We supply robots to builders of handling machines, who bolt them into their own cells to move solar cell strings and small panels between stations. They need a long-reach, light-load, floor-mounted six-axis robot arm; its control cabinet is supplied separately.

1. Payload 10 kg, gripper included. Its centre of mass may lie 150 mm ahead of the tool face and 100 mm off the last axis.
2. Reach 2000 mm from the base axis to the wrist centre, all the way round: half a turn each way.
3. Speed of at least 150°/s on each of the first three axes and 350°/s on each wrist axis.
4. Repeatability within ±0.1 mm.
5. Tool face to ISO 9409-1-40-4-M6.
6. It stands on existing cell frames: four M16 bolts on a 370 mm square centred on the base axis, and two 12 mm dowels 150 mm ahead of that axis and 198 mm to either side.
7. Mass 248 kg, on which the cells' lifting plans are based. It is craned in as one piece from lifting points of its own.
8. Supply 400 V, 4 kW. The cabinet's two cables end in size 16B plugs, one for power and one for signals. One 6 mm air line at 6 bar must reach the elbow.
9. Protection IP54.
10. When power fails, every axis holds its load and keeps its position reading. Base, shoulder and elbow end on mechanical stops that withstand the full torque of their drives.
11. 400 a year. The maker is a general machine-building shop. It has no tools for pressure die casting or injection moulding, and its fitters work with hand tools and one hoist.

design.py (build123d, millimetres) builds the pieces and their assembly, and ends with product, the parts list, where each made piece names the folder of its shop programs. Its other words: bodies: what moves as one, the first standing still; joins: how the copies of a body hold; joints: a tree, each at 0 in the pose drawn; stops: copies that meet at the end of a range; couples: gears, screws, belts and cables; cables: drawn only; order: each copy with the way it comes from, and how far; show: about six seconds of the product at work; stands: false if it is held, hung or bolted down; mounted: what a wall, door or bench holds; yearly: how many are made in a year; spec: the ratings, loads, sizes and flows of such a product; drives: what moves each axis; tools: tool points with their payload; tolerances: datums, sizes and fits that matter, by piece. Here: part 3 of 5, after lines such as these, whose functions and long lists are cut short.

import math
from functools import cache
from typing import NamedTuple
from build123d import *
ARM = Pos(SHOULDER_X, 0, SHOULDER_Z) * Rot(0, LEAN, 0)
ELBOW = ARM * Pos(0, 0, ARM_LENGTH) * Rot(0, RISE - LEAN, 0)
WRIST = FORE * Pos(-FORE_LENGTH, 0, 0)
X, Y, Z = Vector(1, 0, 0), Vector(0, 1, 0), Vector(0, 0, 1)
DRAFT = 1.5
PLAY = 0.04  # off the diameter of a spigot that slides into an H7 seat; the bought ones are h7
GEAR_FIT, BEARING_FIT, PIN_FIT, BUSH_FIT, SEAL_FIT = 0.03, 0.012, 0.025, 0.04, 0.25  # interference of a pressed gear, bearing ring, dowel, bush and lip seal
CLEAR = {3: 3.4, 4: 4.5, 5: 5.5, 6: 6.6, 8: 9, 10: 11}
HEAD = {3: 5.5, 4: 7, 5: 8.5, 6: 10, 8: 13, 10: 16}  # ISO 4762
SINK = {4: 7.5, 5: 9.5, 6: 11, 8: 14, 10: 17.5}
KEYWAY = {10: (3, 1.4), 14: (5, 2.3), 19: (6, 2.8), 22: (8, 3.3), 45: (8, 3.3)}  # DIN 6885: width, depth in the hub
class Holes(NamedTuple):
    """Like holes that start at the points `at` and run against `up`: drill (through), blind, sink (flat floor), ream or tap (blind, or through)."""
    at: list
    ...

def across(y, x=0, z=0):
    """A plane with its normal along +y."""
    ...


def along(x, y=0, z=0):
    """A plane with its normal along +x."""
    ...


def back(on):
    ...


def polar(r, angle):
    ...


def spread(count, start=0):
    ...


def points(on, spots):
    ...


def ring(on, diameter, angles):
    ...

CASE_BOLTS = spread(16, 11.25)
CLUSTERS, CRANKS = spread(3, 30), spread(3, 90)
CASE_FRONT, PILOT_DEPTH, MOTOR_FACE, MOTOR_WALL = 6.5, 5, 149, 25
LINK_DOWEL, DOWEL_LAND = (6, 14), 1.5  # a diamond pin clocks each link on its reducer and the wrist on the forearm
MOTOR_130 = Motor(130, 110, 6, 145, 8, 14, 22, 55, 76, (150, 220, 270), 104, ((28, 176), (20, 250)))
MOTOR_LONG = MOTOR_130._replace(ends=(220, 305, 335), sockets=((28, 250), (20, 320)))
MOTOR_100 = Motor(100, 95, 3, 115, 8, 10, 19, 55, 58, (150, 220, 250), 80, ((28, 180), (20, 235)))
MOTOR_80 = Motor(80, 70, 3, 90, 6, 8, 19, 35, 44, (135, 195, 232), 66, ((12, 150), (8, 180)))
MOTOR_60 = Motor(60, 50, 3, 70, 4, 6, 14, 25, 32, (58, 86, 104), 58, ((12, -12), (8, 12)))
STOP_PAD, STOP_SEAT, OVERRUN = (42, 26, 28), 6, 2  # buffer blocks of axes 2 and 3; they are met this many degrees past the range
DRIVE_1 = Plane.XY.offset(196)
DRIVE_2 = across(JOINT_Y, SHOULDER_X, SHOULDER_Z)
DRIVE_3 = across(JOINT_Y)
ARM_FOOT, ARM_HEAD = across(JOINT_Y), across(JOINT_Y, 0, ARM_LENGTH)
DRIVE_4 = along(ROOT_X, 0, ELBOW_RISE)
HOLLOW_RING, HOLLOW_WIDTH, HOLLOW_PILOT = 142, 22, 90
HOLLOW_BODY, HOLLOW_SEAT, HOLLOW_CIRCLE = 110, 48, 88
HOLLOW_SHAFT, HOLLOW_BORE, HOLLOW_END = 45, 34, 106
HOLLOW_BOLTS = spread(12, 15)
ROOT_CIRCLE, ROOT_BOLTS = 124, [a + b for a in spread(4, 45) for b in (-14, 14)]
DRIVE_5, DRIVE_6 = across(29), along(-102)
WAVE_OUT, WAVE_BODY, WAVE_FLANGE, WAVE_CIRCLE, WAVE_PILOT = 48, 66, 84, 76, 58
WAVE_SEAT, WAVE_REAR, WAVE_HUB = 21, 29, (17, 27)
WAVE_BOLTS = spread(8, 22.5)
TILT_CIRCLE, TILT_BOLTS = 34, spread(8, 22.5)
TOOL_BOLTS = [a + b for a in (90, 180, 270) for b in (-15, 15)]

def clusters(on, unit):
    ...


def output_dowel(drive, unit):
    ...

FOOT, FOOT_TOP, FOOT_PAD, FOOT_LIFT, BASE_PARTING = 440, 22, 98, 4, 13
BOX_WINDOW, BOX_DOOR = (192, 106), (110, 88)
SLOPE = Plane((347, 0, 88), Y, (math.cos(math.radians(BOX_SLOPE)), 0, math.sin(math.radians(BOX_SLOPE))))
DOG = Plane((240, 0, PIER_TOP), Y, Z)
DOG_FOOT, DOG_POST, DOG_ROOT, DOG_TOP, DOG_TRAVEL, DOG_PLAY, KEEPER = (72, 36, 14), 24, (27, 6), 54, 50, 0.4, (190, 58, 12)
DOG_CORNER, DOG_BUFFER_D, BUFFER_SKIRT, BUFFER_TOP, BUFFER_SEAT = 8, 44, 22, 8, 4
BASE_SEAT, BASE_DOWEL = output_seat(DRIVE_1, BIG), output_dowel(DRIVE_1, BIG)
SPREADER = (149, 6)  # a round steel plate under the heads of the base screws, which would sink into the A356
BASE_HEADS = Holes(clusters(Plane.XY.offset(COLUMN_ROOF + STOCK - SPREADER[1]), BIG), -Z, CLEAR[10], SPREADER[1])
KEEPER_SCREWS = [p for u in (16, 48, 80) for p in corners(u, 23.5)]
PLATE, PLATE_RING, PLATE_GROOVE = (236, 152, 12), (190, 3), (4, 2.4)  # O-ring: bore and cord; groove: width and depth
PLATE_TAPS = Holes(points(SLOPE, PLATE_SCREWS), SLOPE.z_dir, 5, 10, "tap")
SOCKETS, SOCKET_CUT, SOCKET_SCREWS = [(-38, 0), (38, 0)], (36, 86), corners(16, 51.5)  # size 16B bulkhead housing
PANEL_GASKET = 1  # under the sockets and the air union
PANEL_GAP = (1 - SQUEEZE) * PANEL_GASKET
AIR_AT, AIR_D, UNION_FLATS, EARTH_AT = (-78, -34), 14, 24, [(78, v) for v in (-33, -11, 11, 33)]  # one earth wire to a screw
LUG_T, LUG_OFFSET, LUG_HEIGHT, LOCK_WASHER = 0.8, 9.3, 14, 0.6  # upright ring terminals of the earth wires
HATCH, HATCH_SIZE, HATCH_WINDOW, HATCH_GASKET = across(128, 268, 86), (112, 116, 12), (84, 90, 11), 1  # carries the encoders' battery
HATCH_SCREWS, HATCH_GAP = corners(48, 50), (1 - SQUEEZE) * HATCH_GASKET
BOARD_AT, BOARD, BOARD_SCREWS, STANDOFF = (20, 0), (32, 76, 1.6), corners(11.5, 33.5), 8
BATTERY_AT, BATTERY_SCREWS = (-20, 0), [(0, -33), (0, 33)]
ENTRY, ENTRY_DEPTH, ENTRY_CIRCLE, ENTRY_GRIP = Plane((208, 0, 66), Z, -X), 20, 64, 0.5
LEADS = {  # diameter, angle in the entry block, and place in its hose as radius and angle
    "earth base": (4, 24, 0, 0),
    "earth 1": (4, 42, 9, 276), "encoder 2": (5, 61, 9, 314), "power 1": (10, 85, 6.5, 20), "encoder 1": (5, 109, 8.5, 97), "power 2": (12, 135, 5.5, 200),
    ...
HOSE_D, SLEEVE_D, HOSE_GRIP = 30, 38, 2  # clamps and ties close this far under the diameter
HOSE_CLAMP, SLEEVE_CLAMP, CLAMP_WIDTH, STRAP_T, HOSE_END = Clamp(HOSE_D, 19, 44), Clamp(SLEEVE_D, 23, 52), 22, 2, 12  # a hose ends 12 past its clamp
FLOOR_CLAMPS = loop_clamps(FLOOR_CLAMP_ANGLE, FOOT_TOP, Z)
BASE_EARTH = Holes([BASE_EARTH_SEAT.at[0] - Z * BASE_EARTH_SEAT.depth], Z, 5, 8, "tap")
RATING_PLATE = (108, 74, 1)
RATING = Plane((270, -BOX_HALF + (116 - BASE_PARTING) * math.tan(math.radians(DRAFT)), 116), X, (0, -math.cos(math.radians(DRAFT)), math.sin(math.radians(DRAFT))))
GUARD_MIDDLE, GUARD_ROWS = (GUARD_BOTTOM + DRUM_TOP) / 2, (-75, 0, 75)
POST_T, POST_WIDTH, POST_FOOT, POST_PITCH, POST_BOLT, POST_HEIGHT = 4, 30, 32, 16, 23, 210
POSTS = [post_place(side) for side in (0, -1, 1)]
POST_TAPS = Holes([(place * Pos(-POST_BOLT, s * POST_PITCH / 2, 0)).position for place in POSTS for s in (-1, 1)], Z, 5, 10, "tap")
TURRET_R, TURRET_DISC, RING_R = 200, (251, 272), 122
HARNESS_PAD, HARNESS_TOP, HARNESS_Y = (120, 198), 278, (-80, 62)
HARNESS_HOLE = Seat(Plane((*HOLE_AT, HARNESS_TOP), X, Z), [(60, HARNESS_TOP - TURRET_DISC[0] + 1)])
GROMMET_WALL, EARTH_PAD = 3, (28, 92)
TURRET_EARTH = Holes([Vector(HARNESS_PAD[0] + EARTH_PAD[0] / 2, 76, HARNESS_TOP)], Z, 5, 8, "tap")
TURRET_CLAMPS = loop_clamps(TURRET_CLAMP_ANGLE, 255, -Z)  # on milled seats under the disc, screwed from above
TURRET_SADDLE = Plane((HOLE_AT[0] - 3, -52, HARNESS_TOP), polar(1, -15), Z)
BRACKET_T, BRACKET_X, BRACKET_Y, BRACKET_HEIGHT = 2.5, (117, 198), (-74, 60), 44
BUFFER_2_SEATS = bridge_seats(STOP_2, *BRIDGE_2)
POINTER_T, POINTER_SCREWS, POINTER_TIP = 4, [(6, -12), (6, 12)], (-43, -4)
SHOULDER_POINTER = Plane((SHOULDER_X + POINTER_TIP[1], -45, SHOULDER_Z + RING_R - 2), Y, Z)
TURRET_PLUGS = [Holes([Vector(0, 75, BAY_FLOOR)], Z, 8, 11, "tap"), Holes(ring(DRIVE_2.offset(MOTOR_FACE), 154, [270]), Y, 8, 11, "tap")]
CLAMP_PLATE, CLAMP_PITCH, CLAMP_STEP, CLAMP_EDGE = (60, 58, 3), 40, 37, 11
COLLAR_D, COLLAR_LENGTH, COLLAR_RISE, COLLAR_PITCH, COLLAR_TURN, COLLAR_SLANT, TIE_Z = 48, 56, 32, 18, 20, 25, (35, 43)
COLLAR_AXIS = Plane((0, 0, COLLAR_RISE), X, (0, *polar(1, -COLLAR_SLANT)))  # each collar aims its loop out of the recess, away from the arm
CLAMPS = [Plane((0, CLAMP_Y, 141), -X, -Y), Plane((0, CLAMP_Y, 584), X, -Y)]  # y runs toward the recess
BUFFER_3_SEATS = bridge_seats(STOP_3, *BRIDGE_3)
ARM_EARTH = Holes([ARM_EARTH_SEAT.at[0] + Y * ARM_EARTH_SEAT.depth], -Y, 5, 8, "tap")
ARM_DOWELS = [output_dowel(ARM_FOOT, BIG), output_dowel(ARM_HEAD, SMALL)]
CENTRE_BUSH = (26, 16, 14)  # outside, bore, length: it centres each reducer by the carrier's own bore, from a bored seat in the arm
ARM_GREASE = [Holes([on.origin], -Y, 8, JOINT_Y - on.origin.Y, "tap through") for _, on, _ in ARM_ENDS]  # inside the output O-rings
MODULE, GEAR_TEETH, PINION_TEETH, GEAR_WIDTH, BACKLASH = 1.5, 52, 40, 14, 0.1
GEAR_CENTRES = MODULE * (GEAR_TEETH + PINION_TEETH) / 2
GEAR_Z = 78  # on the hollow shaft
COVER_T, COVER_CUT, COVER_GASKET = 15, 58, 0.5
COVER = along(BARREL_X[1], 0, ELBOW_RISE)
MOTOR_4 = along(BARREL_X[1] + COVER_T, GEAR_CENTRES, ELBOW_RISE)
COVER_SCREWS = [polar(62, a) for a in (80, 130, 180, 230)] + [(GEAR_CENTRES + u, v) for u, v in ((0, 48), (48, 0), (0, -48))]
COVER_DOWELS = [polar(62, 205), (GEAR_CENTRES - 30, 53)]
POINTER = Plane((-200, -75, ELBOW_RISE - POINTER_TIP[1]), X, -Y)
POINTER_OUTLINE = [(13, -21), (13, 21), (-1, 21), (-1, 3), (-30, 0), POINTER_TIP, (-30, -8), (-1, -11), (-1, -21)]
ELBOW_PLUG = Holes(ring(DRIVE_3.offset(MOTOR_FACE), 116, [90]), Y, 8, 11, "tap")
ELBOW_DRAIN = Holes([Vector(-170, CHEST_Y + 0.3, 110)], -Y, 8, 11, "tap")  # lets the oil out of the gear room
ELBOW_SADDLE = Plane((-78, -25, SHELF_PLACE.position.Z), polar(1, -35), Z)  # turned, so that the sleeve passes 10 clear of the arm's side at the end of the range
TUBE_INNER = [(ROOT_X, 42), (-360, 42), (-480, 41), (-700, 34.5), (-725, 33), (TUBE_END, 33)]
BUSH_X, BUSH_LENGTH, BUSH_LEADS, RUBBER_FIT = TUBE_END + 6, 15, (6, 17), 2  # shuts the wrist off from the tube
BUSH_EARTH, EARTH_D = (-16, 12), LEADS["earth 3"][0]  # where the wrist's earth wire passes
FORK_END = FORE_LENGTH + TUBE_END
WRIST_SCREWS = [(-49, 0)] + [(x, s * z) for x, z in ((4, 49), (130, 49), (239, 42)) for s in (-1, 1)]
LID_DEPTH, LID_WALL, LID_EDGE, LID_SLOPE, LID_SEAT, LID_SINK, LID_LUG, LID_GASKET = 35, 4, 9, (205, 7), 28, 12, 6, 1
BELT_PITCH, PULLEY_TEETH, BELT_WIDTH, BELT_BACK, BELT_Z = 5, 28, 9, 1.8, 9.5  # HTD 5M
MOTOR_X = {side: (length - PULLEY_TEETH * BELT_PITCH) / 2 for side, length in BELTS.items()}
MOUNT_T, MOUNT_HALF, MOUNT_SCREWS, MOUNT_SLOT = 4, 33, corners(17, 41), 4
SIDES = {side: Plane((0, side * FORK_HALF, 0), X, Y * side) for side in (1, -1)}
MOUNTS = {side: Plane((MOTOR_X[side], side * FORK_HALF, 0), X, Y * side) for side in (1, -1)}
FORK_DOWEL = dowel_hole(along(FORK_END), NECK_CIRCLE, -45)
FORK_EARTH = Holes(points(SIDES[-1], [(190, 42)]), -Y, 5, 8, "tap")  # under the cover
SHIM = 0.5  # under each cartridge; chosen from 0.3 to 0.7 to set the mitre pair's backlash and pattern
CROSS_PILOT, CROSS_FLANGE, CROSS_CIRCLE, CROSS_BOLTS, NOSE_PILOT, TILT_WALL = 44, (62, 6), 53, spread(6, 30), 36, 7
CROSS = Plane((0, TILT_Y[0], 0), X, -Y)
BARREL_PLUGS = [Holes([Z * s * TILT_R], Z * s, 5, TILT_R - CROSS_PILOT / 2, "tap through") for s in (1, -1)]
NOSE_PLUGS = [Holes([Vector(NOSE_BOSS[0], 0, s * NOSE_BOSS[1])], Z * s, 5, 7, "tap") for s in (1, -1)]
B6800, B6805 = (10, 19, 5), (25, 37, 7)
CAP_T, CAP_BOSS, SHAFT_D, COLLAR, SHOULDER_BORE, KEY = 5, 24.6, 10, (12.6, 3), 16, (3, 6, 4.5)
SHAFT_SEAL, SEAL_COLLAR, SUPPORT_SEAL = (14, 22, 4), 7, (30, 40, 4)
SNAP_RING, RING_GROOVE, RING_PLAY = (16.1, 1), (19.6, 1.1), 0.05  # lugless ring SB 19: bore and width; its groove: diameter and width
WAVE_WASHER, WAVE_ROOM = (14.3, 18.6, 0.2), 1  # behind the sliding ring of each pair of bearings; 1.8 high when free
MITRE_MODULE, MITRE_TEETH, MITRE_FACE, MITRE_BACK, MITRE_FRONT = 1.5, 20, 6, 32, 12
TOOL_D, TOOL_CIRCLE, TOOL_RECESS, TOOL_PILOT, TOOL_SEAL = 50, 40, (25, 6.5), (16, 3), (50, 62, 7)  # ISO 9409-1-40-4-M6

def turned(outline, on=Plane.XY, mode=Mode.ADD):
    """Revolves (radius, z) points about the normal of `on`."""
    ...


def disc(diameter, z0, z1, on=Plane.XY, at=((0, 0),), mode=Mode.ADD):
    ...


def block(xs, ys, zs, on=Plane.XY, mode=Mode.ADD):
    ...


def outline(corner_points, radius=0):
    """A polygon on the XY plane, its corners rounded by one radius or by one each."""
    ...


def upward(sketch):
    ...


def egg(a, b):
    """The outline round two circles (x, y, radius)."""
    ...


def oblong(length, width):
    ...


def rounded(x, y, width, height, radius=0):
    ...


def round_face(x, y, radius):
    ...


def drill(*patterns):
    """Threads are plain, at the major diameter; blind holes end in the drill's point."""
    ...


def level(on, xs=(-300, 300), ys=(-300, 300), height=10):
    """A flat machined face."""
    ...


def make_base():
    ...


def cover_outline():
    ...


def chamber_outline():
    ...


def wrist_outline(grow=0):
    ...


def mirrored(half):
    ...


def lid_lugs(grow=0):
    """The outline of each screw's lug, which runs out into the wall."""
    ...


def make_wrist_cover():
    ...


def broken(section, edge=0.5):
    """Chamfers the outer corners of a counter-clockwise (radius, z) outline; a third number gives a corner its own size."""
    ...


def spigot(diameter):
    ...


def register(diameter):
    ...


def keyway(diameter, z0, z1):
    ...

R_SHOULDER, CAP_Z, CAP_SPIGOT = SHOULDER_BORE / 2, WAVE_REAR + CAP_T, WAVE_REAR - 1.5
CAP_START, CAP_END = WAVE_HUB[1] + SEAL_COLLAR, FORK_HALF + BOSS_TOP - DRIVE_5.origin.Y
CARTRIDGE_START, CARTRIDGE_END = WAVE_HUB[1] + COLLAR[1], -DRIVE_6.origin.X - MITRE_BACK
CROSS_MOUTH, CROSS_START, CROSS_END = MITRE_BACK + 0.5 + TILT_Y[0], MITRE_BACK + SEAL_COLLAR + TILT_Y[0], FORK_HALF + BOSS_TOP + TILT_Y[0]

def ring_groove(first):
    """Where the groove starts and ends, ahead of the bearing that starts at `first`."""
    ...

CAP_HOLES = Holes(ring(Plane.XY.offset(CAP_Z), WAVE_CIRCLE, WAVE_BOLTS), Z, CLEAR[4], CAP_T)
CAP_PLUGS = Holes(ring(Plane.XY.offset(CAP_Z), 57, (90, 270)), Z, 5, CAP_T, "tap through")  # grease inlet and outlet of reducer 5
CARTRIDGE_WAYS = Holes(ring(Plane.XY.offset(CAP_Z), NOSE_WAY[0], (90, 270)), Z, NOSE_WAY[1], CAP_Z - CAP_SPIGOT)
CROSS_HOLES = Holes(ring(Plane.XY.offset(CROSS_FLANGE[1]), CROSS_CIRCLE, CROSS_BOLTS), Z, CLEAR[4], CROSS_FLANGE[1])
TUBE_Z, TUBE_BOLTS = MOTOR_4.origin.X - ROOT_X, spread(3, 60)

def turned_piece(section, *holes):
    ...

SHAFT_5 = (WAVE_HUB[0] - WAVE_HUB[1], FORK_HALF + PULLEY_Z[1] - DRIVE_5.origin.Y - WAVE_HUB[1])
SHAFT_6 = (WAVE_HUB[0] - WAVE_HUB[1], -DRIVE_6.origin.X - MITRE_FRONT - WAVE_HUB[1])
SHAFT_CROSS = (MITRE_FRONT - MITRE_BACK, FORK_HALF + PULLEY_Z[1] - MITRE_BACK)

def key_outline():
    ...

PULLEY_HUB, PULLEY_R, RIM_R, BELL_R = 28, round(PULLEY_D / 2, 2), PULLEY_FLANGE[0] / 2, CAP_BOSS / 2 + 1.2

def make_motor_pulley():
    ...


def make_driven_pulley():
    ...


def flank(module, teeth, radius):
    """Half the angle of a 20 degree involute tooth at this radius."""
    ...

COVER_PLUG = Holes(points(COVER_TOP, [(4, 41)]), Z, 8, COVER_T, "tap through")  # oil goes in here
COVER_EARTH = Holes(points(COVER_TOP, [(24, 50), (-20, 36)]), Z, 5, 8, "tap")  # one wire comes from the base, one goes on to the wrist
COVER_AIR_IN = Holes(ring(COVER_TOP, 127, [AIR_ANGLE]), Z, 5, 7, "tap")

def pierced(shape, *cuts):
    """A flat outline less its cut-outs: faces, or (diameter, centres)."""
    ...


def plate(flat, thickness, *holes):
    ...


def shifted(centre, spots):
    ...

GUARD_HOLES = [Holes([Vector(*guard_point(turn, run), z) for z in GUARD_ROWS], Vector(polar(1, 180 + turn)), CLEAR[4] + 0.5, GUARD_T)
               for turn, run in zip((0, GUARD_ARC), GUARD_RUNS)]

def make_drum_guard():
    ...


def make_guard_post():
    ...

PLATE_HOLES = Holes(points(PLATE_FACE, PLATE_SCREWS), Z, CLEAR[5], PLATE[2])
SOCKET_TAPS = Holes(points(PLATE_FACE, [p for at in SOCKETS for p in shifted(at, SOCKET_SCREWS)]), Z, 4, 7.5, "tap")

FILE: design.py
BATTERY_TAPS = Holes(points(Plane.XY, shifted(BATTERY_AT, BATTERY_SCREWS)), -Z, 4, 7, "tap")
STANDOFF_TAPS = Holes(points(Plane.XY, shifted(BOARD_AT, BOARD_SCREWS)), -Z, 3, 7, "tap")
PLATE_EARTH = Holes(points(Plane.XY, EARTH_AT), -Z, 5, 8, "tap")


def seal_line(grow=0):
    """The middle of the groove that runs round the box's window."""
    out = 5 + grow
    return rounded(0, 0, BOX_WINDOW[0] + 2 * out, BOX_WINDOW[1] + 2 * out, 8 + out)


def connector_plate_flat():
    return pierced(rounded(0, 0, *PLATE[:2], 6), (AIR_D + 0.3, [AIR_AT]), *[rounded(*at, *SOCKET_CUT, 4) for at in SOCKETS])


def make_connector_plate():
    width, depth = PLATE_GROOVE
    with BuildPart() as panel:
        extrude(connector_plate_flat(), PLATE[2])
        extrude(pierced(seal_line(width / 2), seal_line(-width / 2)), depth, mode=Mode.SUBTRACT)
        drill(PLATE_HOLES, SOCKET_TAPS, PLATE_EARTH)
    return panel.part


HATCH_HOLES = Holes(points(Plane.XY.offset(HATCH_SIZE[2]), HATCH_SCREWS), Z, CLEAR[5], HATCH_SIZE[2])


def hatch_flat():
    return rounded(0, 0, *HATCH_SIZE[:2], 6)


def make_battery_hatch():
    return plate(hatch_flat(), HATCH_SIZE[2], HATCH_HOLES, BATTERY_TAPS, STANDOFF_TAPS)


def hatch_gasket_flat():
    return pierced(hatch_flat(), rounded(0, 0, *HATCH_WINDOW), (CLEAR[5], HATCH_SCREWS))


def make_hatch_gasket():
    return plate(hatch_gasket_flat(), HATCH_GASKET)


def entry_spot(lead):
    return polar(ENTRY_CIRCLE / 2, LEADS[lead][1])


def lead_grooves():
    for lead, (diameter, *_) in LEADS.items():
        disc(diameter - ENTRY_GRIP, 0, ENTRY_DEPTH, at=[entry_spot(lead)], mode=Mode.SUBTRACT)


def make_cable_entry():
    """A tapered rubber frame, a little larger than the door that it fills."""
    sill = FOOT_TOP - ENTRY.origin.Z
    low, high, half = sill - RUBBER_FIT, sill + BOX_DOOR[1] + RUBBER_FIT, BOX_DOOR[0] / 2 + RUBBER_FIT
    door = outline(mirrored([(low, half), (high, half - BOX_DOOR[1] * math.tan(math.radians(DRAFT)))]), 4)
    with BuildPart() as entry:
        extrude(Plane.XY.offset(ENTRY_DEPTH) * door, -ENTRY_DEPTH, taper=DRAFT)
        disc(ENTRY_CIRCLE, 0, ENTRY_DEPTH, mode=Mode.SUBTRACT)
        lead_grooves()
    return entry.part


def make_entry_core():
    """The leads are laid into its grooves, and it is pushed into the frame."""
    r = (ENTRY_CIRCLE + RUBBER_FIT / 2) / 2
    with BuildPart() as core:
        turned([(0, 0), (r - 1.5, 0), (r, 3), (r, ENTRY_DEPTH), (0, ENTRY_DEPTH)])
        lead_grooves()
    return core.part


def cover_gasket_flat():
    return pierced(cover_outline(), chamber_outline(), (CLEAR[5], COVER_SCREWS + COVER_DOWELS))


def make_cover_gasket():
    return plate(cover_gasket_flat(), COVER_GASKET)


KEEPER_HOLES = Holes(points(Plane.XY.offset(KEEPER[2]), KEEPER_SCREWS), Z, CLEAR[6], KEEPER[2])


def keeper_flat():
    return pierced(rounded(0, 0, *KEEPER[:2], 4), oblong(2 * DOG_TRAVEL + DOG_ROOT[0] + 3, DOG_ROOT[0] + 1.2))


def make_dog_keeper():
    return plate(keeper_flat(), KEEPER[2], KEEPER_HOLES)


def spreader_plate_flat():
    return pierced(round_face(0, 0, SPREADER[0] / 2), (CLEAR[10], [(p.X, p.Y) for p in BASE_HEADS.at]))


def make_spreader_plate():
    return plate(spreader_plate_flat(), SPREADER[1])


def clamp_plate_flat():
    return pierced(rounded(0, CLAMP_PLATE[1] / 2 - CLAMP_EDGE, *CLAMP_PLATE[:2], 3), (CLEAR[6], [(s * CLAMP_PITCH / 2, 0) for s in (-1, 1)]),
                   (CLEAR[5], shifted((0, CLAMP_STEP), [polar(s * COLLAR_PITCH / 2, -COLLAR_TURN) for s in (-1, 1)])))


def make_clamp_plate():
    return plate(clamp_plate_flat(), CLAMP_PLATE[2])


MOUNT_THREADS = Holes(ring(Plane.XY.offset(MOUNT_T), MOTOR_60.circle, spread(4, 45)), Z, MOTOR_60.bolt, MOUNT_T, "tap through")
MOUNT_BORE = MOTOR_60.pilot + 0.3


def motor_plate_flat():
    x, y = MOUNT_SCREWS[0]
    quarter = [(31, MOUNT_HALF), (x + 8, MOUNT_HALF), (x + 8, y + 6), (x - 8, y + 6), (x - 8, MOUNT_HALF)]
    half = quarter + [(-u, v) for u, v in quarter[::-1]]
    slots = [egg((u - MOUNT_SLOT / 2, v, CLEAR[4] / 2), (u + MOUNT_SLOT / 2, v, CLEAR[4] / 2)) for u, v in MOUNT_SCREWS]
    return pierced(outline(mirrored(half), 2), (MOUNT_BORE, [(0, 0)]), *slots)


def make_motor_plate():
    return plate(motor_plate_flat(), MOUNT_T, MOUNT_THREADS)


def wrist_gasket_flat():
    with BuildSketch() as opening:
        add(wrist_outline(-LID_WALL))
        add(lid_lugs(), mode=Mode.SUBTRACT)
    return pierced(wrist_outline(), opening.sketch, (CLEAR[4], WRIST_SCREWS))


def make_wrist_gasket():
    return plate(wrist_gasket_flat(), LID_GASKET)


def cross_shim_flat():
    return pierced(round_face(0, 0, CROSS_FLANGE[0] / 2), (CROSS_PILOT + 0.5, [(0, 0)]), (CLEAR[4], [(p.X, p.Y) for p in CROSS_HOLES.at]))


def make_cross_shim():
    return plate(cross_shim_flat(), SHIM)


def nose_shim_flat():
    return pierced(round_face(0, 0, WAVE_FLANGE / 2), (NOSE_PILOT + 0.5, [(0, 0)]), *[(h.d, [(p.X, p.Y) for p in h.at]) for h in (CAP_HOLES, CARTRIDGE_WAYS)])


def make_nose_shim():
    return plate(nose_shim_flat(), SHIM)


def pointer_flat():
    return pierced(outline(POINTER_OUTLINE, [0.8 if p == POINTER_TIP else 2 for p in POINTER_OUTLINE]), (CLEAR[4], POINTER_SCREWS))


def make_zero_pointer():
    return plate(pointer_flat(), POINTER_T)


def rating_plate_flat():
    return rounded(0, 0, *RATING_PLATE[:2], 4)


def make_rating_plate():
    return plate(rating_plate_flat(), RATING_PLATE[2])


def make_battery_board():
    return plate(pierced(rounded(0, 0, *BOARD[:2]), (3.2, BOARD_SCREWS)), BOARD[2])


# ================================================================ bought: fasteners, bearings, seals
def hexagon(flats, z0, z1, mode=Mode.ADD):
    with BuildSketch(Plane.XY.offset(z0)) as sketch:
        RegularPolygon(flats / 2, 6, major_radius=False)
    extrude(sketch.sketch, z1 - z0, mode=mode)


def shank(d, length):
    tip = min(0.12 * d, 0.6)
    return [(0, -length), (d / 2 - tip, -length), (d / 2, tip - length), (d / 2, 0)]


@cache
def make_cap_screw(d, length):
    with BuildPart() as screw:
        turned([*shank(d, length), (HEAD[d] / 2, 0), (HEAD[d] / 2, 0.9 * d), (HEAD[d] / 2 - 0.1 * d, d), (0, d)])
        hexagon({3: 2.5, 4: 3, 5: 4, 6: 5, 8: 6, 10: 8}[d], 0.45 * d, d, Mode.SUBTRACT)
    return screw.part


@cache
def make_button_screw(d, length):
    r, h = {3: 2.85, 4: 3.8, 5: 4.75, 6: 5.25}[d], 0.55 * d
    with BuildPart() as screw:
        turned([*shank(d, length), (r, 0), (r, 0.15 * h), (0.9 * r, 0.4 * h), (0.5 * r, h), (0, h)])
        hexagon({3: 2, 4: 2.5, 5: 3, 6: 4}[d], 0.35 * h, h, Mode.SUBTRACT)
    return screw.part


@cache
def make_set_screw(d, length):
    with BuildPart() as screw:
        turned([*shank(d, length), (0, 0)])
        hexagon(d / 2, -0.4 * d, 0, Mode.SUBTRACT)
    return screw.part


@cache
def make_ring(inner, outer, height, edge=0):
    return turned_piece(broken([(inner / 2, 0), (outer / 2, 0), (outer / 2, height), (inner / 2, height)], edge))


@cache
def make_bearing(size, outer):
    bore_d, outside, width = size
    split = {10: 12.9, 25: 28.8}[bore_d]
    return make_ring(split + 0.2, outside, width, 0.3) if outer else make_ring(bore_d, split, width, 0.3)


@cache
def make_lip_seal(size):
    r, R, width = size[0] / 2, (size[1] + SEAL_FIT) / 2, size[2]
    return turned_piece([(r + 1, 0), (R, 0), (R, width), (R - 1.5, width), (R - 1.5, 1.5), (r + 2, 1.5), (r + 1.5, width - 1), (r, width - 2), (r, width - 3)])


@cache
def make_o_ring(inner, cord):
    with BuildPart() as o_ring:
        Torus((inner + cord) / 2, cord / 2)
    return o_ring.part


def make_plate_o_ring():
    """As it lies in its groove."""
    path = seal_line().outer_wire()
    with BuildPart() as o_ring:
        with BuildSketch(Plane(path @ 0, z_dir=path % 0)) as cord:
            Circle(PLATE_RING[1] / 2)
        sweep(cord.sketch, path)
    return o_ring.part


def make_dowel(d, length):
    """Its lower half is pressed in, its upper half slides."""
    r = (d + PIN_FIT) / 2
    return turned_piece(broken([(0, 0), (r, 0), (r, length / 2, 0), (spigot(d), length / 2), (spigot(d), length), (0, length)], 0.6))


def make_link_dowel():
    """Its slip end bears on two lands only, so that the spigot alone centres the link."""
    d, length = LINK_DOWEL
    with BuildPart() as pin:
        add(make_dowel(d, length))
        for s in (-1, 1):
            relief = [(s * DOWEL_LAND / 2, d / 2), (s * d / 3, 0), (s * DOWEL_LAND / 2, -d / 2), (s * d, -d / 2), (s * d, d / 2)]
            extrude(Plane.XY.offset(length / 2) * outline(relief), length / 2, mode=Mode.SUBTRACT)
    return pin.part


def make_centre_bush():
    """Pressed into the arm by its lower half."""
    d, hole, length = CENTRE_BUSH
    r = (d + BUSH_FIT) / 2
    return turned_piece(broken([(hole / 2, 0), (r, 0), (r, length / 2, 0), (register(d), length / 2), (register(d), length), (hole / 2, length)], 0.6))


def make_key():
    return plate(key_outline(), KEY[0])


def make_dog_buffer():
    """A polyurethane cap that goes over the post; the screw bears on a steel washer moulded into it."""
    r, R, hole, head = DOG_POST / 2, DOG_BUFFER_D / 2, CLEAR[6] / 2, SINK[6] / 2 + 0.25
    return turned_piece(broken([(r, -BUFFER_SKIRT, 0), (R, -BUFFER_SKIRT, 0.5), (R, BUFFER_TOP), (head, BUFFER_TOP, 0), (head, BUFFER_SEAT),
                                (hole, BUFFER_SEAT, 0), (hole, 0, 0), (r, 0)], 1.5))


def make_stop_buffer():
    """A polyurethane block; its screw lies deep enough for it to be crushed by two thirds."""
    with BuildPart() as buffer:
        extrude(rounded(0, 0, *STOP_PAD[:2], 3), STOP_PAD[2])
        chamfer(buffer.edges().group_by(Axis.Z)[-1], 2)
        disc(CLEAR[6], 0, STOP_SEAT, mode=Mode.SUBTRACT)
        disc(SINK[6], STOP_SEAT, STOP_PAD[2], mode=Mode.SUBTRACT)
    return buffer.part


def make_snap_ring():
    bore_d, width = SNAP_RING
    with BuildPart() as snap_ring:
        add(make_ring(bore_d, RING_GROOVE[0], width))
        block((0, bore_d), (-2, 2), (0, width), mode=Mode.SUBTRACT)
    return snap_ring.part


def make_wave_washer():
    """As it lies between shoulder and outer ring."""
    (inner, outer, t), r = WAVE_WASHER, WAVE_WASHER[1] / 2
    with BuildPart() as washer:
        with BuildSketch(Plane.XZ):
            with BuildLine():
                arcs = [ThreePointArc((-r, z), (0, z + WAVE_ROOM - t), (r, z)) for z in (0, t)]
                for end in (0, 1):
                    Line(arcs[0] @ end, arcs[1] @ end)
            make_face()
        extrude(amount=outer, both=True)
        add(make_ring(inner, outer - 0.1, WAVE_ROOM + 1), mode=Mode.INTERSECT)
    return washer.part


# ================================================================ bought: cycloidal reducers, drawn without teeth, pins and eccentrics
CASE_CORD, FACE_RING = 3, (34, 2.5)


def levels(unit):
    """Along a reducer: output flange, discs, hold flange, planets."""
    return round(0.32 * unit.rear), unit.rear - 23, unit.rear - 11, unit.rear - 9


def case_o_ring(unit):
    return round(unit.body - 1.6 * CASE_CORD), CASE_CORD


def output_taps(unit):
    return Holes(clusters(Plane.XY, unit), -Z, unit.bolt, 2 * unit.bolt + 1, "tap through")


def posts(unit, grow=0):
    with BuildSketch() as sketch:
        for a in CLUSTERS:
            add(egg((*polar(0.36 * unit.out, a - 16), 0.07 * unit.out + grow), (*polar(0.36 * unit.out, a + 16), 0.07 * unit.out + grow)))
    return sketch.sketch


def crank_spots(unit):
    return [polar(unit.crank, a) for a in CRANKS]


@cache
def make_cycloid_case(unit):
    r, R, (z1, z2, _, _), groove = unit.out / 2, spigot(unit.body), levels(unit), unit.seat + 9
    inside = [(r + 4, unit.rear), (r + 4, z2), (r + 1, z2), (r + 1, z1), (r + 4, z1), (r + 4, CASE_FRONT + 3), (r + 0.3, CASE_FRONT + 3), (r + 0.3, CASE_FRONT)]
    outside = [(R - 1, CASE_FRONT), (R, CASE_FRONT + 1), (R, unit.front), (unit.flange / 2 - 1, unit.front), (unit.flange / 2, unit.front + 1),
               (unit.flange / 2, unit.seat - 1), (unit.flange / 2 - 1, unit.seat), (R, unit.seat),
               (R, groove - 2), (R - 2.4, groove - 2), (R - 2.4, groove + 2), (R, groove + 2), (R, unit.rear - 1), (R - 1, unit.rear)]
    return turned_piece(outside + inside, Holes(ring(Plane.XY.offset(unit.seat), unit.circle, CASE_BOLTS), Z, CLEAR[unit.bolt], unit.seat - unit.front))


@cache
def make_cycloid_carrier(unit):
    r, (z1, z2, z3, _), g, c = spigot(unit.out), levels(unit), FACE_RING[0] / 2, CENTRE_BUSH[0] / 2
    with BuildPart() as carrier:
        turned([(c, 0), (g, 0), (g, 1.9), (g + 3.4, 1.9), (g + 3.4, 0), (r - 0.6, 0), (r, 0.6), (r, z1 - 12), (r - 4.5, z1 - 12), (r - 4.5, z1), (c, z1)])
        turned([(c, z2), (r - 4.5, z2), (r - 4.5, z3 - 1), (r, z3 - 1), (r, z3), (c, z3)])
        extrude(Plane.XY.offset(z1) * posts(unit), z2 - z1)
        disc(unit.sun, 8, z3, at=crank_spots(unit), mode=Mode.SUBTRACT)
        disc(output_taps(unit).d, 0, output_taps(unit).depth, at=output_taps(unit).at, mode=Mode.SUBTRACT)
        disc(LINK_DOWEL[0], 0, LINK_DOWEL[1] / 2 + 1, at=output_dowel(Plane.XY, unit).at, mode=Mode.SUBTRACT)
    return carrier.part


def make_main_bearing(unit):
    return make_ring(unit.out - 9, unit.out + 8, 11, 0.5)


@cache
def make_cycloid_disc(unit):
    z1, z2 = levels(unit)[:2]
    return plate(pierced(round_face(0, 0, unit.out / 2), (28, [(0, 0)]), (unit.sun, crank_spots(unit)), posts(unit, 1.5)), (z2 - z1) / 2 - 1)


@cache
def make_crank(unit):
    z, r = levels(unit)[3], unit.crank - unit.sun / 2 - 0.5
    return turned_piece([(0, 8), (unit.sun / 2, 8), (unit.sun / 2, z), (r, z), (r, z + 8), (0, z + 8)])


@cache
def make_input_gear(unit, motor):
    z, end, floor = levels(unit)[3] - 1, MOTOR_FACE - motor.spigot - 1, MOTOR_FACE - motor.reach - 1
    with BuildPart() as gear:
        turned([(3.3, z), (unit.sun / 2, z), (unit.sun / 2, floor - 9), (unit.hub / 2 - 2, floor - 7), (unit.hub / 2, floor), (unit.hub / 2, end),
                (motor.shaft / 2, end), (motor.shaft / 2, floor), (3.3, floor)])
        keyway(motor.shaft, floor, end)
    return gear.part


# ================================================================ bought: strain wave units, drawn round and without teeth
ROOT_TAPS = Holes(ring(Plane.XY, ROOT_CIRCLE, ROOT_BOLTS), -Z, 6, 14, "tap through")
HOLLOW_TAPS = Holes(ring(Plane.XY.offset(HOLLOW_SEAT), HOLLOW_CIRCLE, HOLLOW_BOLTS), Z, 5, 10, "tap through")
WAVE_TAPS = {5: Holes(ring(Plane.XY, TILT_CIRCLE, TILT_BOLTS), -Z, 5, 10.5, "tap through"),
             6: Holes(ring(Plane.XY, TOOL_CIRCLE, TOOL_BOLTS), -Z, 4, 9, "tap through")}
HOLLOW_O_RING, WAVE_O_RING = (HOLLOW_BODY - 3, 2), (WAVE_BODY - 2, 1.5)


def tapped(holes):
    for p in holes.at:
        disc(holes.d, 0, -holes.depth, Plane(p, z_dir=holes.up), mode=Mode.SUBTRACT)


def make_hollow_output():
    """Crossed roller outer ring, front cover and flexspline."""
    R, p = HOLLOW_RING / 2, spigot(HOLLOW_PILOT)
    with BuildPart() as output:
        turned([(23, -4), (p - 0.6, -4), (p, -3.4), (p, 0), (R - 1, 0), (R, 1), (R, HOLLOW_WIDTH - 1), (R - 1, HOLLOW_WIDTH), (55.05, HOLLOW_WIDTH),
                (55.05, 18), (58, 15), (55.05, 12), (55.05, 7),
                (37, 7), (37, 36), (36.4, 36), (36.4, 7), (23, 7)])
        tapped(ROOT_TAPS)
    return output.part


def make_hollow_spline():
    """Circular spline and crossed roller inner ring."""
    R = spigot(HOLLOW_BODY)
    with BuildPart() as spline:
        turned([(39, 8), (R, 8), (R, 12), (57.9, 15), (R, 18), (R, 33.7), (R - 1.6, 33.7), (R - 1.6, 36.3), (R, 36.3), (R, HOLLOW_SEAT - 1),
                (R - 1, HOLLOW_SEAT), (26.05, HOLLOW_SEAT), (26.05, 39), (37.1, 39), (37.1, 24), (39, 24)])
        tapped(HOLLOW_TAPS)
    return spline.part


def make_hollow_generator():
    r, seat, (width, depth) = HOLLOW_SHAFT / 2, (HOLLOW_SHAFT + GEAR_FIT) / 2, KEYWAY[HOLLOW_SHAFT]
    with BuildPart() as generator:
        turned([(HOLLOW_BORE / 2, -2), (22.95, -2), (22.95, 7.5), (26, 7.5), (26, 24), (36.3, 24), (36.3, 36), (26, 36), (26, GEAR_Z), (seat, GEAR_Z),
                (seat, GEAR_Z + GEAR_WIDTH), (r, GEAR_Z + GEAR_WIDTH + 1),
                (r, HOLLOW_END - 0.8), (r - 0.8, HOLLOW_END), (HOLLOW_BORE / 2, HOLLOW_END)])
        block((r - 2, r + depth - 0.3), (-width / 2, width / 2), (GEAR_Z + 1, GEAR_Z + GEAR_WIDTH - 1))
    return generator.part


@cache
def make_wave_housing():
    """Circular spline and crossed roller outer ring."""
    R, F, r = WAVE_BODY / 2 - 0.02, WAVE_FLANGE / 2, WAVE_OUT / 2 + 0.05
    section = [(r, 5.5), (R - 0.6, 5.5), (R, 6.1), (R, 15), (R - 1.2, 15), (R - 1.2, 17), (R, 17), (R, WAVE_SEAT), (F, WAVE_SEAT), (F, WAVE_REAR),
               (WAVE_PILOT / 2, WAVE_REAR), (WAVE_PILOT / 2, WAVE_REAR - 1.7),
               (25.5, WAVE_REAR - 1.7), (25.5, 19), (26.5, 19), (26.5, 11), (r, 11), (r, 10.5), (r + 2, 8.5), (r, 6.5)]
    return turned_piece(section, Holes(ring(Plane.XY.offset(WAVE_REAR), WAVE_CIRCLE, WAVE_BOLTS), Z, CLEAR[4], WAVE_REAR - WAVE_SEAT))


def make_wave_output(axis):
    """Output flange, crossed roller inner ring and flexspline."""
    r, p = WAVE_OUT / 2 - 0.02, TOOL_PILOT[0] / 2
    with BuildPart() as output:
        turned([(0, TOOL_PILOT[1]), (p, TOOL_PILOT[1]), (p, 0), (r - 0.5, 0), (r, 0.5), (r, 6.5), (r + 2, 8.5), (r, 10.5), (r, 11.4), (25.4, 11.4), (25.4, 27),
                (24.9, 27), (24.9, 12), (0, 12)])
        tapped(WAVE_TAPS[axis])
    return output.part


@cache
def make_wave_generator():
    z0, z1 = WAVE_HUB
    with BuildPart() as generator:
        turned([(SHAFT_D / 2, z0), (10, z0), (10, z0 + 2), (24.8, z0 + 2), (24.8, z1 - 0.5), (10, z1 - 0.5), (10, z1), (SHAFT_D / 2, z1)])
        keyway(SHAFT_D, z0, z1)
    return generator.part


def make_mitre_gear():
    """One of a lapped pair; the cone's apex is the origin."""
    m, s = MITRE_MODULE, math.sqrt(0.5)
    cone = m * MITRE_TEETH * s
    teeth, small = MITRE_TEETH / s, 1 - MITRE_FACE / cone
    flanks = [(cone + h, flank(m, teeth, cone + h) * (h > -m or 0.98)) for h in (-1.4 * m, -0.5 * m, 0, 0.5 * m, m)]
    section = [polar(r, -a) for r, a in flanks] + [polar(r, a) for r, a in flanks[::-1]]
    heel = [Vector(u * s, v, (2 * cone - u) * s) for u, v in section]
    root = ((cone - 1.25 * m) * s, (cone + 1.25 * m) * s)
    with BuildPart() as gear:
        turned([(SHAFT_D / 2, MITRE_FRONT), (MITRE_FRONT * root[0] / root[1], MITRE_FRONT), root, (11, root[0] + root[1] - 11), (11, MITRE_BACK - 1),
                (COLLAR[0] / 2, MITRE_BACK - 1), (COLLAR[0] / 2, MITRE_BACK), (SHAFT_D / 2, MITRE_BACK)])
        tooth = Solid.make_loft([Wire.make_polygon([p * f for p in heel]) for f in (0.995, small)], ruled=True)
        with PolarLocations(0, MITRE_TEETH):
            add(tooth)
        keyway(SHAFT_D, MITRE_FRONT - 2, MITRE_BACK)
    return gear.part


def make_belt(side):  # its teeth are left off
    return plate(pierced(*[egg((0, 0, r), (MOTOR_X[side], 0, r)) for r in (PULLEY_R + BELT_BACK, PULLEY_R)]), BELT_WIDTH)


# ================================================================ bought: servo motors and plugs
def motor_section(motor):
    """Square, with the corners cut off for the flange screws."""
    half = motor.size / 2
    short = math.sqrt(2) * ((motor.circle - HEAD[motor.bolt]) / 2 - 2) - half
    return outline(mirrored([(half, short), (short, half), (-short, half), (-half, short)]), 0.04 * motor.size)


def brake_section(motor):
    return pierced(rounded(0, 0, motor.size, motor.size, 0.2 * motor.size),
                   (HEAD[motor.bolt] + 0.07 * motor.size, [polar(motor.circle / 2, a) for a in spread(4, 45)]))


def socket_places(motor):
    """A plane on the tip of each socket, power first, with its thread's diameter."""
    if motor is MOTOR_60:
        return [(Plane((0, y, motor.ends[2] + 7)), d) for d, y in motor.sockets]
    return [(Plane((motor.size / 2 + 2 + max(round(0.4 * d), 5), 0, z), -Z, X), d) for d, z in motor.sockets]


def sockets_on(motor, part):
    return [(on, d) for on, d in socket_places(motor) if (on.origin.Z > motor.ends[1]) == (part == "encoder")]


def socket_thread(d):
    return max(round(0.3 * d), 4)


@cache
def make_motor_stator(motor):
    with BuildPart() as stator:
        extrude(pierced(rounded(0, 0, motor.size, motor.size, 0.1 * motor.size), (CLEAR[motor.bolt], [polar(motor.circle / 2, a) for a in spread(4, 45)])),
                motor.flange)
        disc(motor.pilot - PLAY, -motor.spigot, 0)
        extrude(Plane.XY.offset(motor.flange) * motor_section(motor), motor.ends[0] - motor.flange)
        disc(motor.rotor + 1, motor.flange + 6, motor.ends[0], mode=Mode.SUBTRACT)
        disc(motor.shaft + 5.06, -motor.spigot, motor.ends[0], mode=Mode.SUBTRACT)
        with BuildSketch(Plane.XY.offset(motor.flange + 8)) as flutes:
            with PolarLocations(motor.size / 2, 4), GridLocations(1, motor.size / 7, 1, 3):
                Rectangle(motor.size / 25, motor.size / 25)
        extrude(flutes.sketch, motor.ends[0] - motor.flange - 16, mode=Mode.SUBTRACT)
    return stator.part


@cache
def make_motor_brake(motor):
    with BuildPart() as brake:
        extrude(Plane.XY.offset(motor.ends[0]) * brake_section(motor), motor.ends[1] - motor.ends[0])
        chamfer(brake.edges().group_by(Axis.Z)[0], 0.6)
        disc(motor.shaft + 0.06, *motor.ends[:2], mode=Mode.SUBTRACT)
        disc(motor.rotor + 4, motor.ends[0] + 12, motor.ends[0] + 18, mode=Mode.SUBTRACT)
        for on, d in sockets_on(motor, "brake"):
            disc(d, -16, 0, on)
    return brake.part


@cache
def make_motor_encoder(motor):
    z0, z1, r = *motor.ends[1:], motor.cap / 2
    with BuildPart() as encoder:
        turned([(0.6 * r, z0), (r, z0), (r - 1, z1 - 3), (r - 4, z1), (0, z1), (0, z0 + 10), (0.6 * r, z0 + 10)])
        for on, d in sockets_on(motor, "encoder"):
            disc(d, -8 if motor is MOTOR_60 else r - 6 - on.origin.X, 0, on)
    return encoder.part


def shaft_tap(motor):
    return Holes([Vector(0, 0, -motor.reach)], -Z, 6, 16, "tap through")


@cache
def make_motor_rotor(motor):
    """Shaft with its key, magnets, brake disc and encoder wheel."""
    r, shoulder, (z1, z2, _), (width, depth) = motor.shaft / 2 - 0.01, -motor.spigot - 1, motor.ends, KEYWAY[motor.shaft]
    core, wheel = motor.rotor / 2, 0.25 * motor.cap
    with BuildPart() as rotor:
        turned([(0, -motor.reach), (r - 0.6, -motor.reach), (r, 0.6 - motor.reach), (r, shoulder), (r + 2.5, shoulder), (r + 2.5, motor.flange + 6.05),
                (core, motor.flange + 6.05), (core, z1 - 0.05), (r, z1 - 0.05),
                (r, z1 + 12.3), (core, z1 + 12.3), (core, z1 + 17.7), (r, z1 + 17.7), (r, z2 + 4), (wheel, z2 + 4), (wheel, z2 + 6), (0, z2 + 6)])
        block((r - 2, r + depth - 0.3), (-width / 2, width / 2), (2 - motor.reach, shoulder - 2))
        if motor.reach > 50:
            tapped(shaft_tap(motor))
    return rotor.part


@cache
def make_plug(d):
    """A keyed right-angle plug: its nut goes down over the socket, the lead leaves along x."""
    mouth = 0.28 * d if d > 12 else 0.33 * d
    with BuildPart() as plug:
        turned([(d / 2, -socket_thread(d)), (0.6 * d, -socket_thread(d)), (0.6 * d, 0.1 * d), (0.46 * d, 0.1 * d), (0.46 * d, 0.8 * d), (0.36 * d, 0.9 * d),
                (0, 0.9 * d), (0, 0), (d / 2, 0)])
        turned([(0, 0), (0.34 * d, 0), (0.34 * d, d), (0.39 * d, d), (0.39 * d, 1.4 * d), (mouth, 1.6 * d), (0, 1.6 * d)], along(0, 0, d / 2))
    return plug.part


# ================================================================ bought: harness fittings
COLLAR_TAPS = Holes([Vector(s * COLLAR_PITCH / 2, 0, 0) for s in (-1, 1)], -Z, 5, 7, "tap through")
SOCKET_FLANGE, SOCKET_INSERT, STRAP_NUT = 5, 16, (8, 4)
TIE_T, TIE_WIDTH = 1.2, 4.6


def make_sleeve_collar():
    """A half pipe: the sleeve is laid in from the side, and two ties pull it down."""
    r = COLLAR_D / 2
    ribs = [p for z in (TIE_Z[0] - 4, TIE_Z[0] + 4, TIE_Z[1] + 4) for p in ((r - 1, z - 1.5), (r, z - 1.5), (r, z + 1.5), (r - 1, z + 1.5))]
    with BuildPart() as collar:
        turned([(0, -4), (r - 1, -4), *ribs, (r - 1, COLLAR_LENGTH), (0, COLLAR_LENGTH)], COLLAR_AXIS)
        block((-15, 15), (-7, 7), (0, 18))
        disc(SLEEVE_D - HOSE_GRIP, -r, COLLAR_LENGTH, COLLAR_AXIS, mode=Mode.SUBTRACT)
        block((-r, r), (-r, 0), (-r, COLLAR_LENGTH), COLLAR_AXIS, Mode.SUBTRACT)
        tapped(COLLAR_TAPS)
    return collar.part


def tie_line(grow):
    """Round the back of the collar, and from its two lips over the sleeve."""
    R, r = COLLAR_D / 2 - 1 + grow, (SLEEVE_D - HOSE_GRIP) / 2 + grow
    u, v = polar(r, math.degrees(math.acos(r / R)))
    with BuildSketch() as line:
        with BuildLine():
            ThreePointArc((-R, 0), (0, -R), (R, 0))
            Line((R, 0), (u, v))
            ThreePointArc((u, v), (0, r), (-u, v))
            Line((-u, v), (-R, 0))
        make_face()
    return upward(line.sketch)


@cache
def make_cable_tie():
    r = COLLAR_D / 2 - 1 + TIE_T
    with BuildPart() as tie:
        extrude(pierced(tie_line(TIE_T), tie_line(0)), TIE_WIDTH / 2, both=True)
        block((r - 0.5, r + 4.3), (-3, 3), (-2.4, 2.4), Plane.XY.rotated((0, 0, -15)))
    return tie.part


@cache
def make_saddle(clamp):
    with BuildPart() as saddle:
        extrude(pierced(rounded(0, 0, clamp.pitch + 11, CLAMP_WIDTH, 4), (CLEAR[5], clamp.screws)), clamp.rise)
        disc(clamp.hose - HOSE_GRIP, -CLAMP_WIDTH, CLAMP_WIDTH, across(0, 0, clamp.rise), mode=Mode.SUBTRACT)
    return saddle.part


def strap_taps(clamp):
    return Holes(points(Plane.XY, clamp.screws), -Z, 5, STRAP_T + STRAP_NUT[1], "tap through")


@cache
def make_strap(clamp, nuts=False):
    """It lies on its saddle at z = 0."""
    bore_d, (nut, height) = clamp.hose - HOSE_GRIP, STRAP_NUT
    with BuildPart() as strap:
        disc(bore_d + 2 * STRAP_T, -CLAMP_WIDTH / 2, CLAMP_WIDTH / 2, across(0))
        level(back(Plane.XY), height=bore_d)
        extrude(rounded(0, 0, clamp.pitch + 11, CLAMP_WIDTH, 4), STRAP_T)
        disc(bore_d, -CLAMP_WIDTH, CLAMP_WIDTH, across(0), mode=Mode.SUBTRACT)
        if nuts:
            disc(nut, STRAP_T, STRAP_T + height, at=clamp.screws)
        disc(5 if nuts else CLEAR[5], 0, STRAP_T + height, at=clamp.screws, mode=Mode.SUBTRACT)
    return strap.part


def socket_flange(*cuts):
    return pierced(rounded(0, 0, 43, 113, 5), (CLEAR[4], SOCKET_SCREWS), *cuts)


@cache
def make_socket_gasket():
    return plate(socket_flange(rounded(0, 0, *SOCKET_CUT, 4)), PANEL_GASKET)


@cache
def make_socket():
    with BuildPart() as socket:
        extrude(socket_flange(), SOCKET_FLANGE)
        extrude(rounded(0, 0, 43, 93, 5), 26)
        extrude(Plane.XY.offset(10) * rounded(0, 0, 34, 84, 3), 16, mode=Mode.SUBTRACT)
        extrude(rounded(0, 0, SOCKET_CUT[0] - 2, SOCKET_CUT[1] - 2, 4), -SOCKET_INSERT)
        with Locations((0, 0, 10)), GridLocations(14, 9, 2, 8):
            Cylinder(1.25, 9, align=(Align.CENTER, Align.CENTER, Align.MIN))
        disc(6, -24.5, 24.5, along(0, 0, 18), at=[(-36, 0), (36, 0)])
        extrude(Plane.XY.offset(14) * rounded(0, 0, 34, 84, 3), 12, mode=Mode.SUBTRACT)
    return socket.part


def make_grommet():
    R, length = HARNESS_HOLE.steps[0][0] / 2 + 0.5, HARNESS_TOP + BRACKET_T - TURRET_DISC[0]
    r = R - 0.5 - GROMMET_WALL
    return turned_piece(broken([(r, -length), (R, -length), (R, 0), (R + 4, 0), (R + 4, 2), (r, 2)], 0.7))


def bush_spot(axis, k):
    """Where lead k of a wrist motor passes the bush, as (y, z)."""
    return (-1 if axis == 5 else 1) * BUSH_LEADS[0], (1 - 2 * k) * BUSH_LEADS[1]


def make_lead_bush():
    ways = [(LEADS[f"{kind} {axis}"][0], [bush_spot(axis, k)]) for axis in (5, 6) for k, kind in enumerate(("power", "encoder"))]
    return plate(pierced(round_face(0, 0, TUBE_INNER[-1][1] + RUBBER_FIT), *ways, (EARTH_D, [BUSH_EARTH])), BUSH_LENGTH)


def make_earth_lug():
    with BuildPart() as lug:
        disc(10, 0, LUG_T)
        block((0, LUG_OFFSET - 1.7), (-2, 2), (0, LUG_T))
        block((LUG_OFFSET - 2.5, LUG_OFFSET - 1.7), (-2, 2), (0, 6))
        disc(5.4, 5, LUG_HEIGHT, at=[(LUG_OFFSET, 0)])
        disc(5.3, 0, LUG_T, mode=Mode.SUBTRACT)
    return lug.part


STANDOFF_STUD, STANDOFF_TAP = 6, Holes([Vector(0, 0, STANDOFF)], Z, 3, 6, "tap through")


def make_standoff():
    with BuildPart() as standoff:
        hexagon(5.5, 0, STANDOFF)
        turned([*shank(3, STANDOFF_STUD), (0, 0)])
        tapped(STANDOFF_TAP)
    return standoff.part


FITTING_STUD, FITTING_HEIGHT = 5, 16


def make_air_fitting():
    with BuildPart() as fitting:
        hexagon(10, 0, 11)
        disc(9, 11, FITTING_HEIGHT)
        turned([*shank(5, FITTING_STUD), (0, 0)])
        disc(6, 3, FITTING_HEIGHT, mode=Mode.SUBTRACT)
        disc(2.5, -FITTING_STUD, 3, mode=Mode.SUBTRACT)
    return fitting.part


def make_air_union():
    with BuildPart() as union:
        hexagon(UNION_FLATS, 0, 6)
        turned([(3, -18), (AIR_D / 2, -18), (AIR_D / 2, 6), (6.5, 6), (6.5, 24), (7.5, 24), (7.5, 27), (3, 27)])
        disc(6, -18, 27, mode=Mode.SUBTRACT)
    return union.part


def make_union_nut():
    with BuildPart() as nut:
        hexagon(19, 0, 4)
        disc(AIR_D, 0, 4, mode=Mode.SUBTRACT)
    return nut.part


def make_battery_pack():
    with BuildPart() as pack:
        extrude(pierced(rounded(0, 0, 33, 76, 3), (CLEAR[4], BATTERY_SCREWS)), 3)
        block((-16.5, 16.5), (-27.5, 27.5), (3, 9))
        disc(14.5, -25, 25, across(0, 0, 11), at=[(-8, 0), (8, 0)])
    return pack.part


# ================================================================ where the bought units sit
def spun(on, angle=0):
    return on.location * Rot(0, 0, angle)

def heads(holes, lift=0, frame=Location()):
    """A screw's place on each hole, `lift` above its mouth."""
    return [frame * Plane(p + holes.up * lift, z_dir=holes.up).location for p in holes.at]


def up(z):
    return Pos(0, 0, z)


FLIP = Rot(180, 0, 0)
CASE_1, CASE_2, CASE_3 = spun(DRIVE_1), spun(DRIVE_2), ELBOW * spun(DRIVE_3)
CARRIER_1, CARRIER_2, CARRIER_3 = spun(DRIVE_1), ARM * spun(ARM_FOOT), ARM * spun(ARM_HEAD)
UNIT_4, UNIT_5, UNIT_6 = ELBOW * spun(DRIVE_4), WRIST * spun(DRIVE_5), WRIST * spun(DRIVE_6)
LIDS = {side: WRIST * spun(on) for side, on in SIDES.items()}
PLATES = {side: WRIST * spun(on) for side, on in MOUNTS.items()}
MOTORS = {1: CASE_1 * up(MOTOR_FACE), 2: CASE_2 * up(MOTOR_FACE) * Rot(0, 0, 90), 3: CASE_3 * up(MOTOR_FACE) * Rot(0, 0, -90),
          4: ELBOW * spun(MOTOR_4, 90), 5: PLATES[1] * FLIP, 6: PLATES[-1] * FLIP}
MOTOR_SIZES = {1: MOTOR_130, 2: MOTOR_LONG, 3: MOTOR_100, 4: MOTOR_80, 5: MOTOR_60, 6: MOTOR_60}
PLUG_TURNS = {1: (0, 0), 2: (-90, -90), 3: (-90, -90), 4: (90, 90), 5: (150, -30), 6: (-30, 30)}
PLUGS = {k: [MOTORS[k] * spun(on, turn) for (on, _), turn in zip(socket_places(motor), PLUG_TURNS[k])] for k, motor in MOTOR_SIZES.items()}
PINION = UNIT_4 * Pos(GEAR_CENTRES, 0, 0) * Rot(0, 0, 180 / PINION_TEETH)
ROTOR_4 = PINION * up(TUBE_Z)
MITRE_A = WRIST * Plane((0, 0, 0), -X, -Y).location
MITRE_B = WRIST * Plane((0, 0, 0), -Y, -X).location * Rot(0, 0, 180 / MITRE_TEETH)
INPUT_6 = MITRE_B * up(-DRIVE_6.origin.X) * FLIP
SHAFTS = [(UNIT_5 * up(WAVE_HUB[1]), SHAFT_5), (MITRE_A * up(MITRE_BACK), SHAFT_CROSS), (INPUT_6 * up(WAVE_HUB[1]), SHAFT_6)]
SHAFT_ENDS = [place * up(z) * turn for place, ends in SHAFTS for z, turn in zip(ends, (FLIP, Location()))]
CROSS_AT = WRIST * spun(CROSS)
SMALL_BEARINGS = [UNIT_5 * up(CAP_START), UNIT_5 * up(CAP_END - B6800[2]), CROSS_AT * up(CROSS_START), CROSS_AT * up(CROSS_END - B6800[2]),
                  UNIT_6 * up(CARTRIDGE_START), UNIT_6 * up(CARTRIDGE_END - B6800[2])]
WAVE_WASHERS = [place * up(-WAVE_ROOM) for place in SMALL_BEARINGS[1::2]]
SNAP_RINGS = [place * up(ring_groove(0)[0]) for place in SMALL_BEARINGS[::2]]
SHAFT_SEALS = [UNIT_5 * up(CAP_SPIGOT + SHAFT_SEAL[2]) * FLIP, CROSS_AT * up(CROSS_MOUTH + SHAFT_SEAL[2]) * FLIP]
WRIST_PLUGS = heads(CAP_PLUGS, 0, UNIT_5) + [place for holes in BARREL_PLUGS + NOSE_PLUGS for place in heads(holes, 0, WRIST)]
LINK_DOWELS = [frame * Plane(p - holes.up * holes.depth, p - on.origin, holes.up).location for frame, on, holes in (
    (Location(), DRIVE_1, BASE_DOWEL), (ARM, ARM_FOOT, ARM_DOWELS[0]), (ARM, ARM_HEAD, ARM_DOWELS[1]), (WRIST, along(FORK_END), FORK_DOWEL)) for p in holes.at]
POINTERS = [ELBOW * spun(POINTER), spun(SHOULDER_POINTER)]
GUARDS = [up(GUARD_MIDDLE), up(GUARD_MIDDLE) * FLIP]
PANEL_IN, PANEL_OUT = spun(SLOPE), spun(SLOPE.offset(PLATE[2]))
SOCKET_PLACES, UNION_PLACE = [PANEL_OUT * Pos(*at, PANEL_GAP) for at in SOCKETS], PANEL_OUT * Pos(*AIR_AT, PANEL_GAP)
HATCH_IN = spun(HATCH.offset(HATCH_GAP))
BOARD_PLACE = HATCH_IN * Pos(*BOARD_AT, -STANDOFF) * FLIP
BATTERY_PLACE = HATCH_IN * Pos(*BATTERY_AT) * FLIP
DOG_PLACE = spun(DOG.offset(-DOG_FOOT[2] - DOG_PLAY))
BUFFERS = [*[spun(on) for on in BUFFER_2_SEATS], *[ARM * spun(on) for on in BUFFER_3_SEATS]]
CLAMP_PLACES = [ARM * spun(CLAMPS[0]) * up(CLAMP_PLATE[2]) * Rot(0, 180, 0), ARM * spun(CLAMPS[1])]
COLLARS = [ARM * spun(on) * Pos(0, CLAMP_STEP, 0) * Rot(0, 0, sign * COLLAR_TURN) * Rot(0, 180, 0) for on, sign in zip(CLAMPS, (1, -1))]
SADDLES = [spun(TURRET_SADDLE.offset(BRACKET_T)), ELBOW * spun(ELBOW_SADDLE)]
HOSE_SADDLES = [spun(on) for on in FLOOR_CLAMPS + TURRET_CLAMPS]
TIES = [place * spun(back(COLLAR_AXIS.offset(z))) for place in COLLARS for z in TIE_Z]
COVER_PLACE = ELBOW * spun(COVER)
GREASE_PLUGS = [place for holes, frame in (*[(h, Location()) for h in TURRET_PLUGS], *[(h, ARM) for h in ARM_GREASE], (ELBOW_PLUG, ELBOW), (COVER_PLUG, COVER_PLACE),
                                            (ELBOW_DRAIN, ELBOW))
                for place in heads(holes, 0, frame)]
EARTH_LUGS = [*[PANEL_IN * Pos(*at) * FLIP * Rot(0, 0, 180) for at in EARTH_AT], Pos(TURRET_EARTH.at[0]), ARM * spun(Plane(ARM_EARTH.at[0], Z, -Y)),
              COVER_PLACE * Pos(COVER_EARTH.at[0]) * Rot(0, 0, 180), Pos(BASE_EARTH.at[0]), COVER_PLACE * Pos(COVER_EARTH.at[1]) * Rot(0, 0, 200),
              WRIST * spun(Plane(FORK_EARTH.at[0], X, -Y))]
EARTH_WASHERS = [place * up(LUG_T) for place in EARTH_LUGS]
AIR_FITTING = COVER_PLACE * Pos(COVER_AIR_IN.at[0])


def case_screws(place, unit):
    return [place * Pos(*polar(unit.circle / 2, a), unit.front) * FLIP for a in CASE_BOLTS]


def motor_screws(k):
    return [MOTORS[k] * Pos(*polar(MOTOR_SIZES[k].circle / 2, a), MOTOR_SIZES[k].flange) for a in spread(4, 45)]


def main_bearings(place, unit):
    return [place * up(z) for z in (levels(unit)[0] - 11, levels(unit)[1])]


def discs(place, unit):
    z1, z2 = levels(unit)[:2]
    return [place * up(z + 0.5) for z in (z1, (z1 + z2) / 2)]


def cranks(place, unit):
    return [place * Pos(*spot) for spot in crank_spots(unit)]


if __name__ == "__main__":
    cap, button, grub = make_cap_screw, make_button_screw, make_set_screw
    guard, post, clamp_plate, motor_plate = make_drum_guard(), make_guard_post(), make_clamp_plate(), make_motor_plate()
    wrist_cover, wrist_gasket, motor_pulley, driven_pulley = make_wrist_cover(), make_wrist_gasket(), make_motor_pulley(), make_driven_pulley()
    buffer, lug, standoff, pointer = make_stop_buffer(), make_earth_lug(), make_standoff(), make_zero_pointer()
    link_dowel, wave_washer = make_link_dowel(), make_wave_washer()
    centre_bush, snap_ring = make_centre_bush(), make_snap_ring()
    collar, key, dowel, mitre = make_sleeve_collar(), make_key(), make_dowel(5, 16), make_mitre_gear()
    assembly = Compound(children=[
        # Base
        Location() * make_base(),  # Base-1
        *[place * post for place in POSTS],  # Guard post
        *[place * cap(5, 12) for place in heads(POST_TAPS, POST_T)],  # Post screw
        *[place * guard for place in GUARDS],  # Drum guard
        *[place * button(4, 6) for frame in GUARDS for holes in GUARD_HOLES for place in heads(holes, 0, frame)],  # Guard screw
        spun(RATING) * make_rating_plate(),  # Rating plate-1
        PANEL_IN * up(PLATE_GROOVE[1] - PLATE_RING[1] / 2) * make_plate_o_ring(),  # Plate O-ring-1
        PANEL_IN * make_connector_plate(),  # Connector plate-1
        *[place * cap(5, 20) for place in heads(PLATE_TAPS, PLATE[2])],  # Plate screw
        *[place * up(-PANEL_GASKET) * make_socket_gasket() for place in SOCKET_PLACES],  # Socket gasket
        SOCKET_PLACES[0] * make_socket(),  # Power socket-1
        SOCKET_PLACES[1] * make_socket(),  # Encoder socket-1
        *[place * Pos(*p, SOCKET_FLANGE) * cap(4, 12) for place in SOCKET_PLACES for p in SOCKET_SCREWS],  # Socket screw
        UNION_PLACE * up(-PANEL_GASKET) * make_ring(AIR_D, UNION_FLATS, PANEL_GASKET),  # Union gasket-1
        UNION_PLACE * make_air_union(),  # Air union-1
        PANEL_IN * Pos(*AIR_AT) * FLIP * make_union_nut(),  # Union nut-1
        *[place * lug for place in EARTH_LUGS],  # Earth lug
        *[place * make_ring(5.3, 10, LOCK_WASHER) for place in EARTH_WASHERS],  # Earth washer
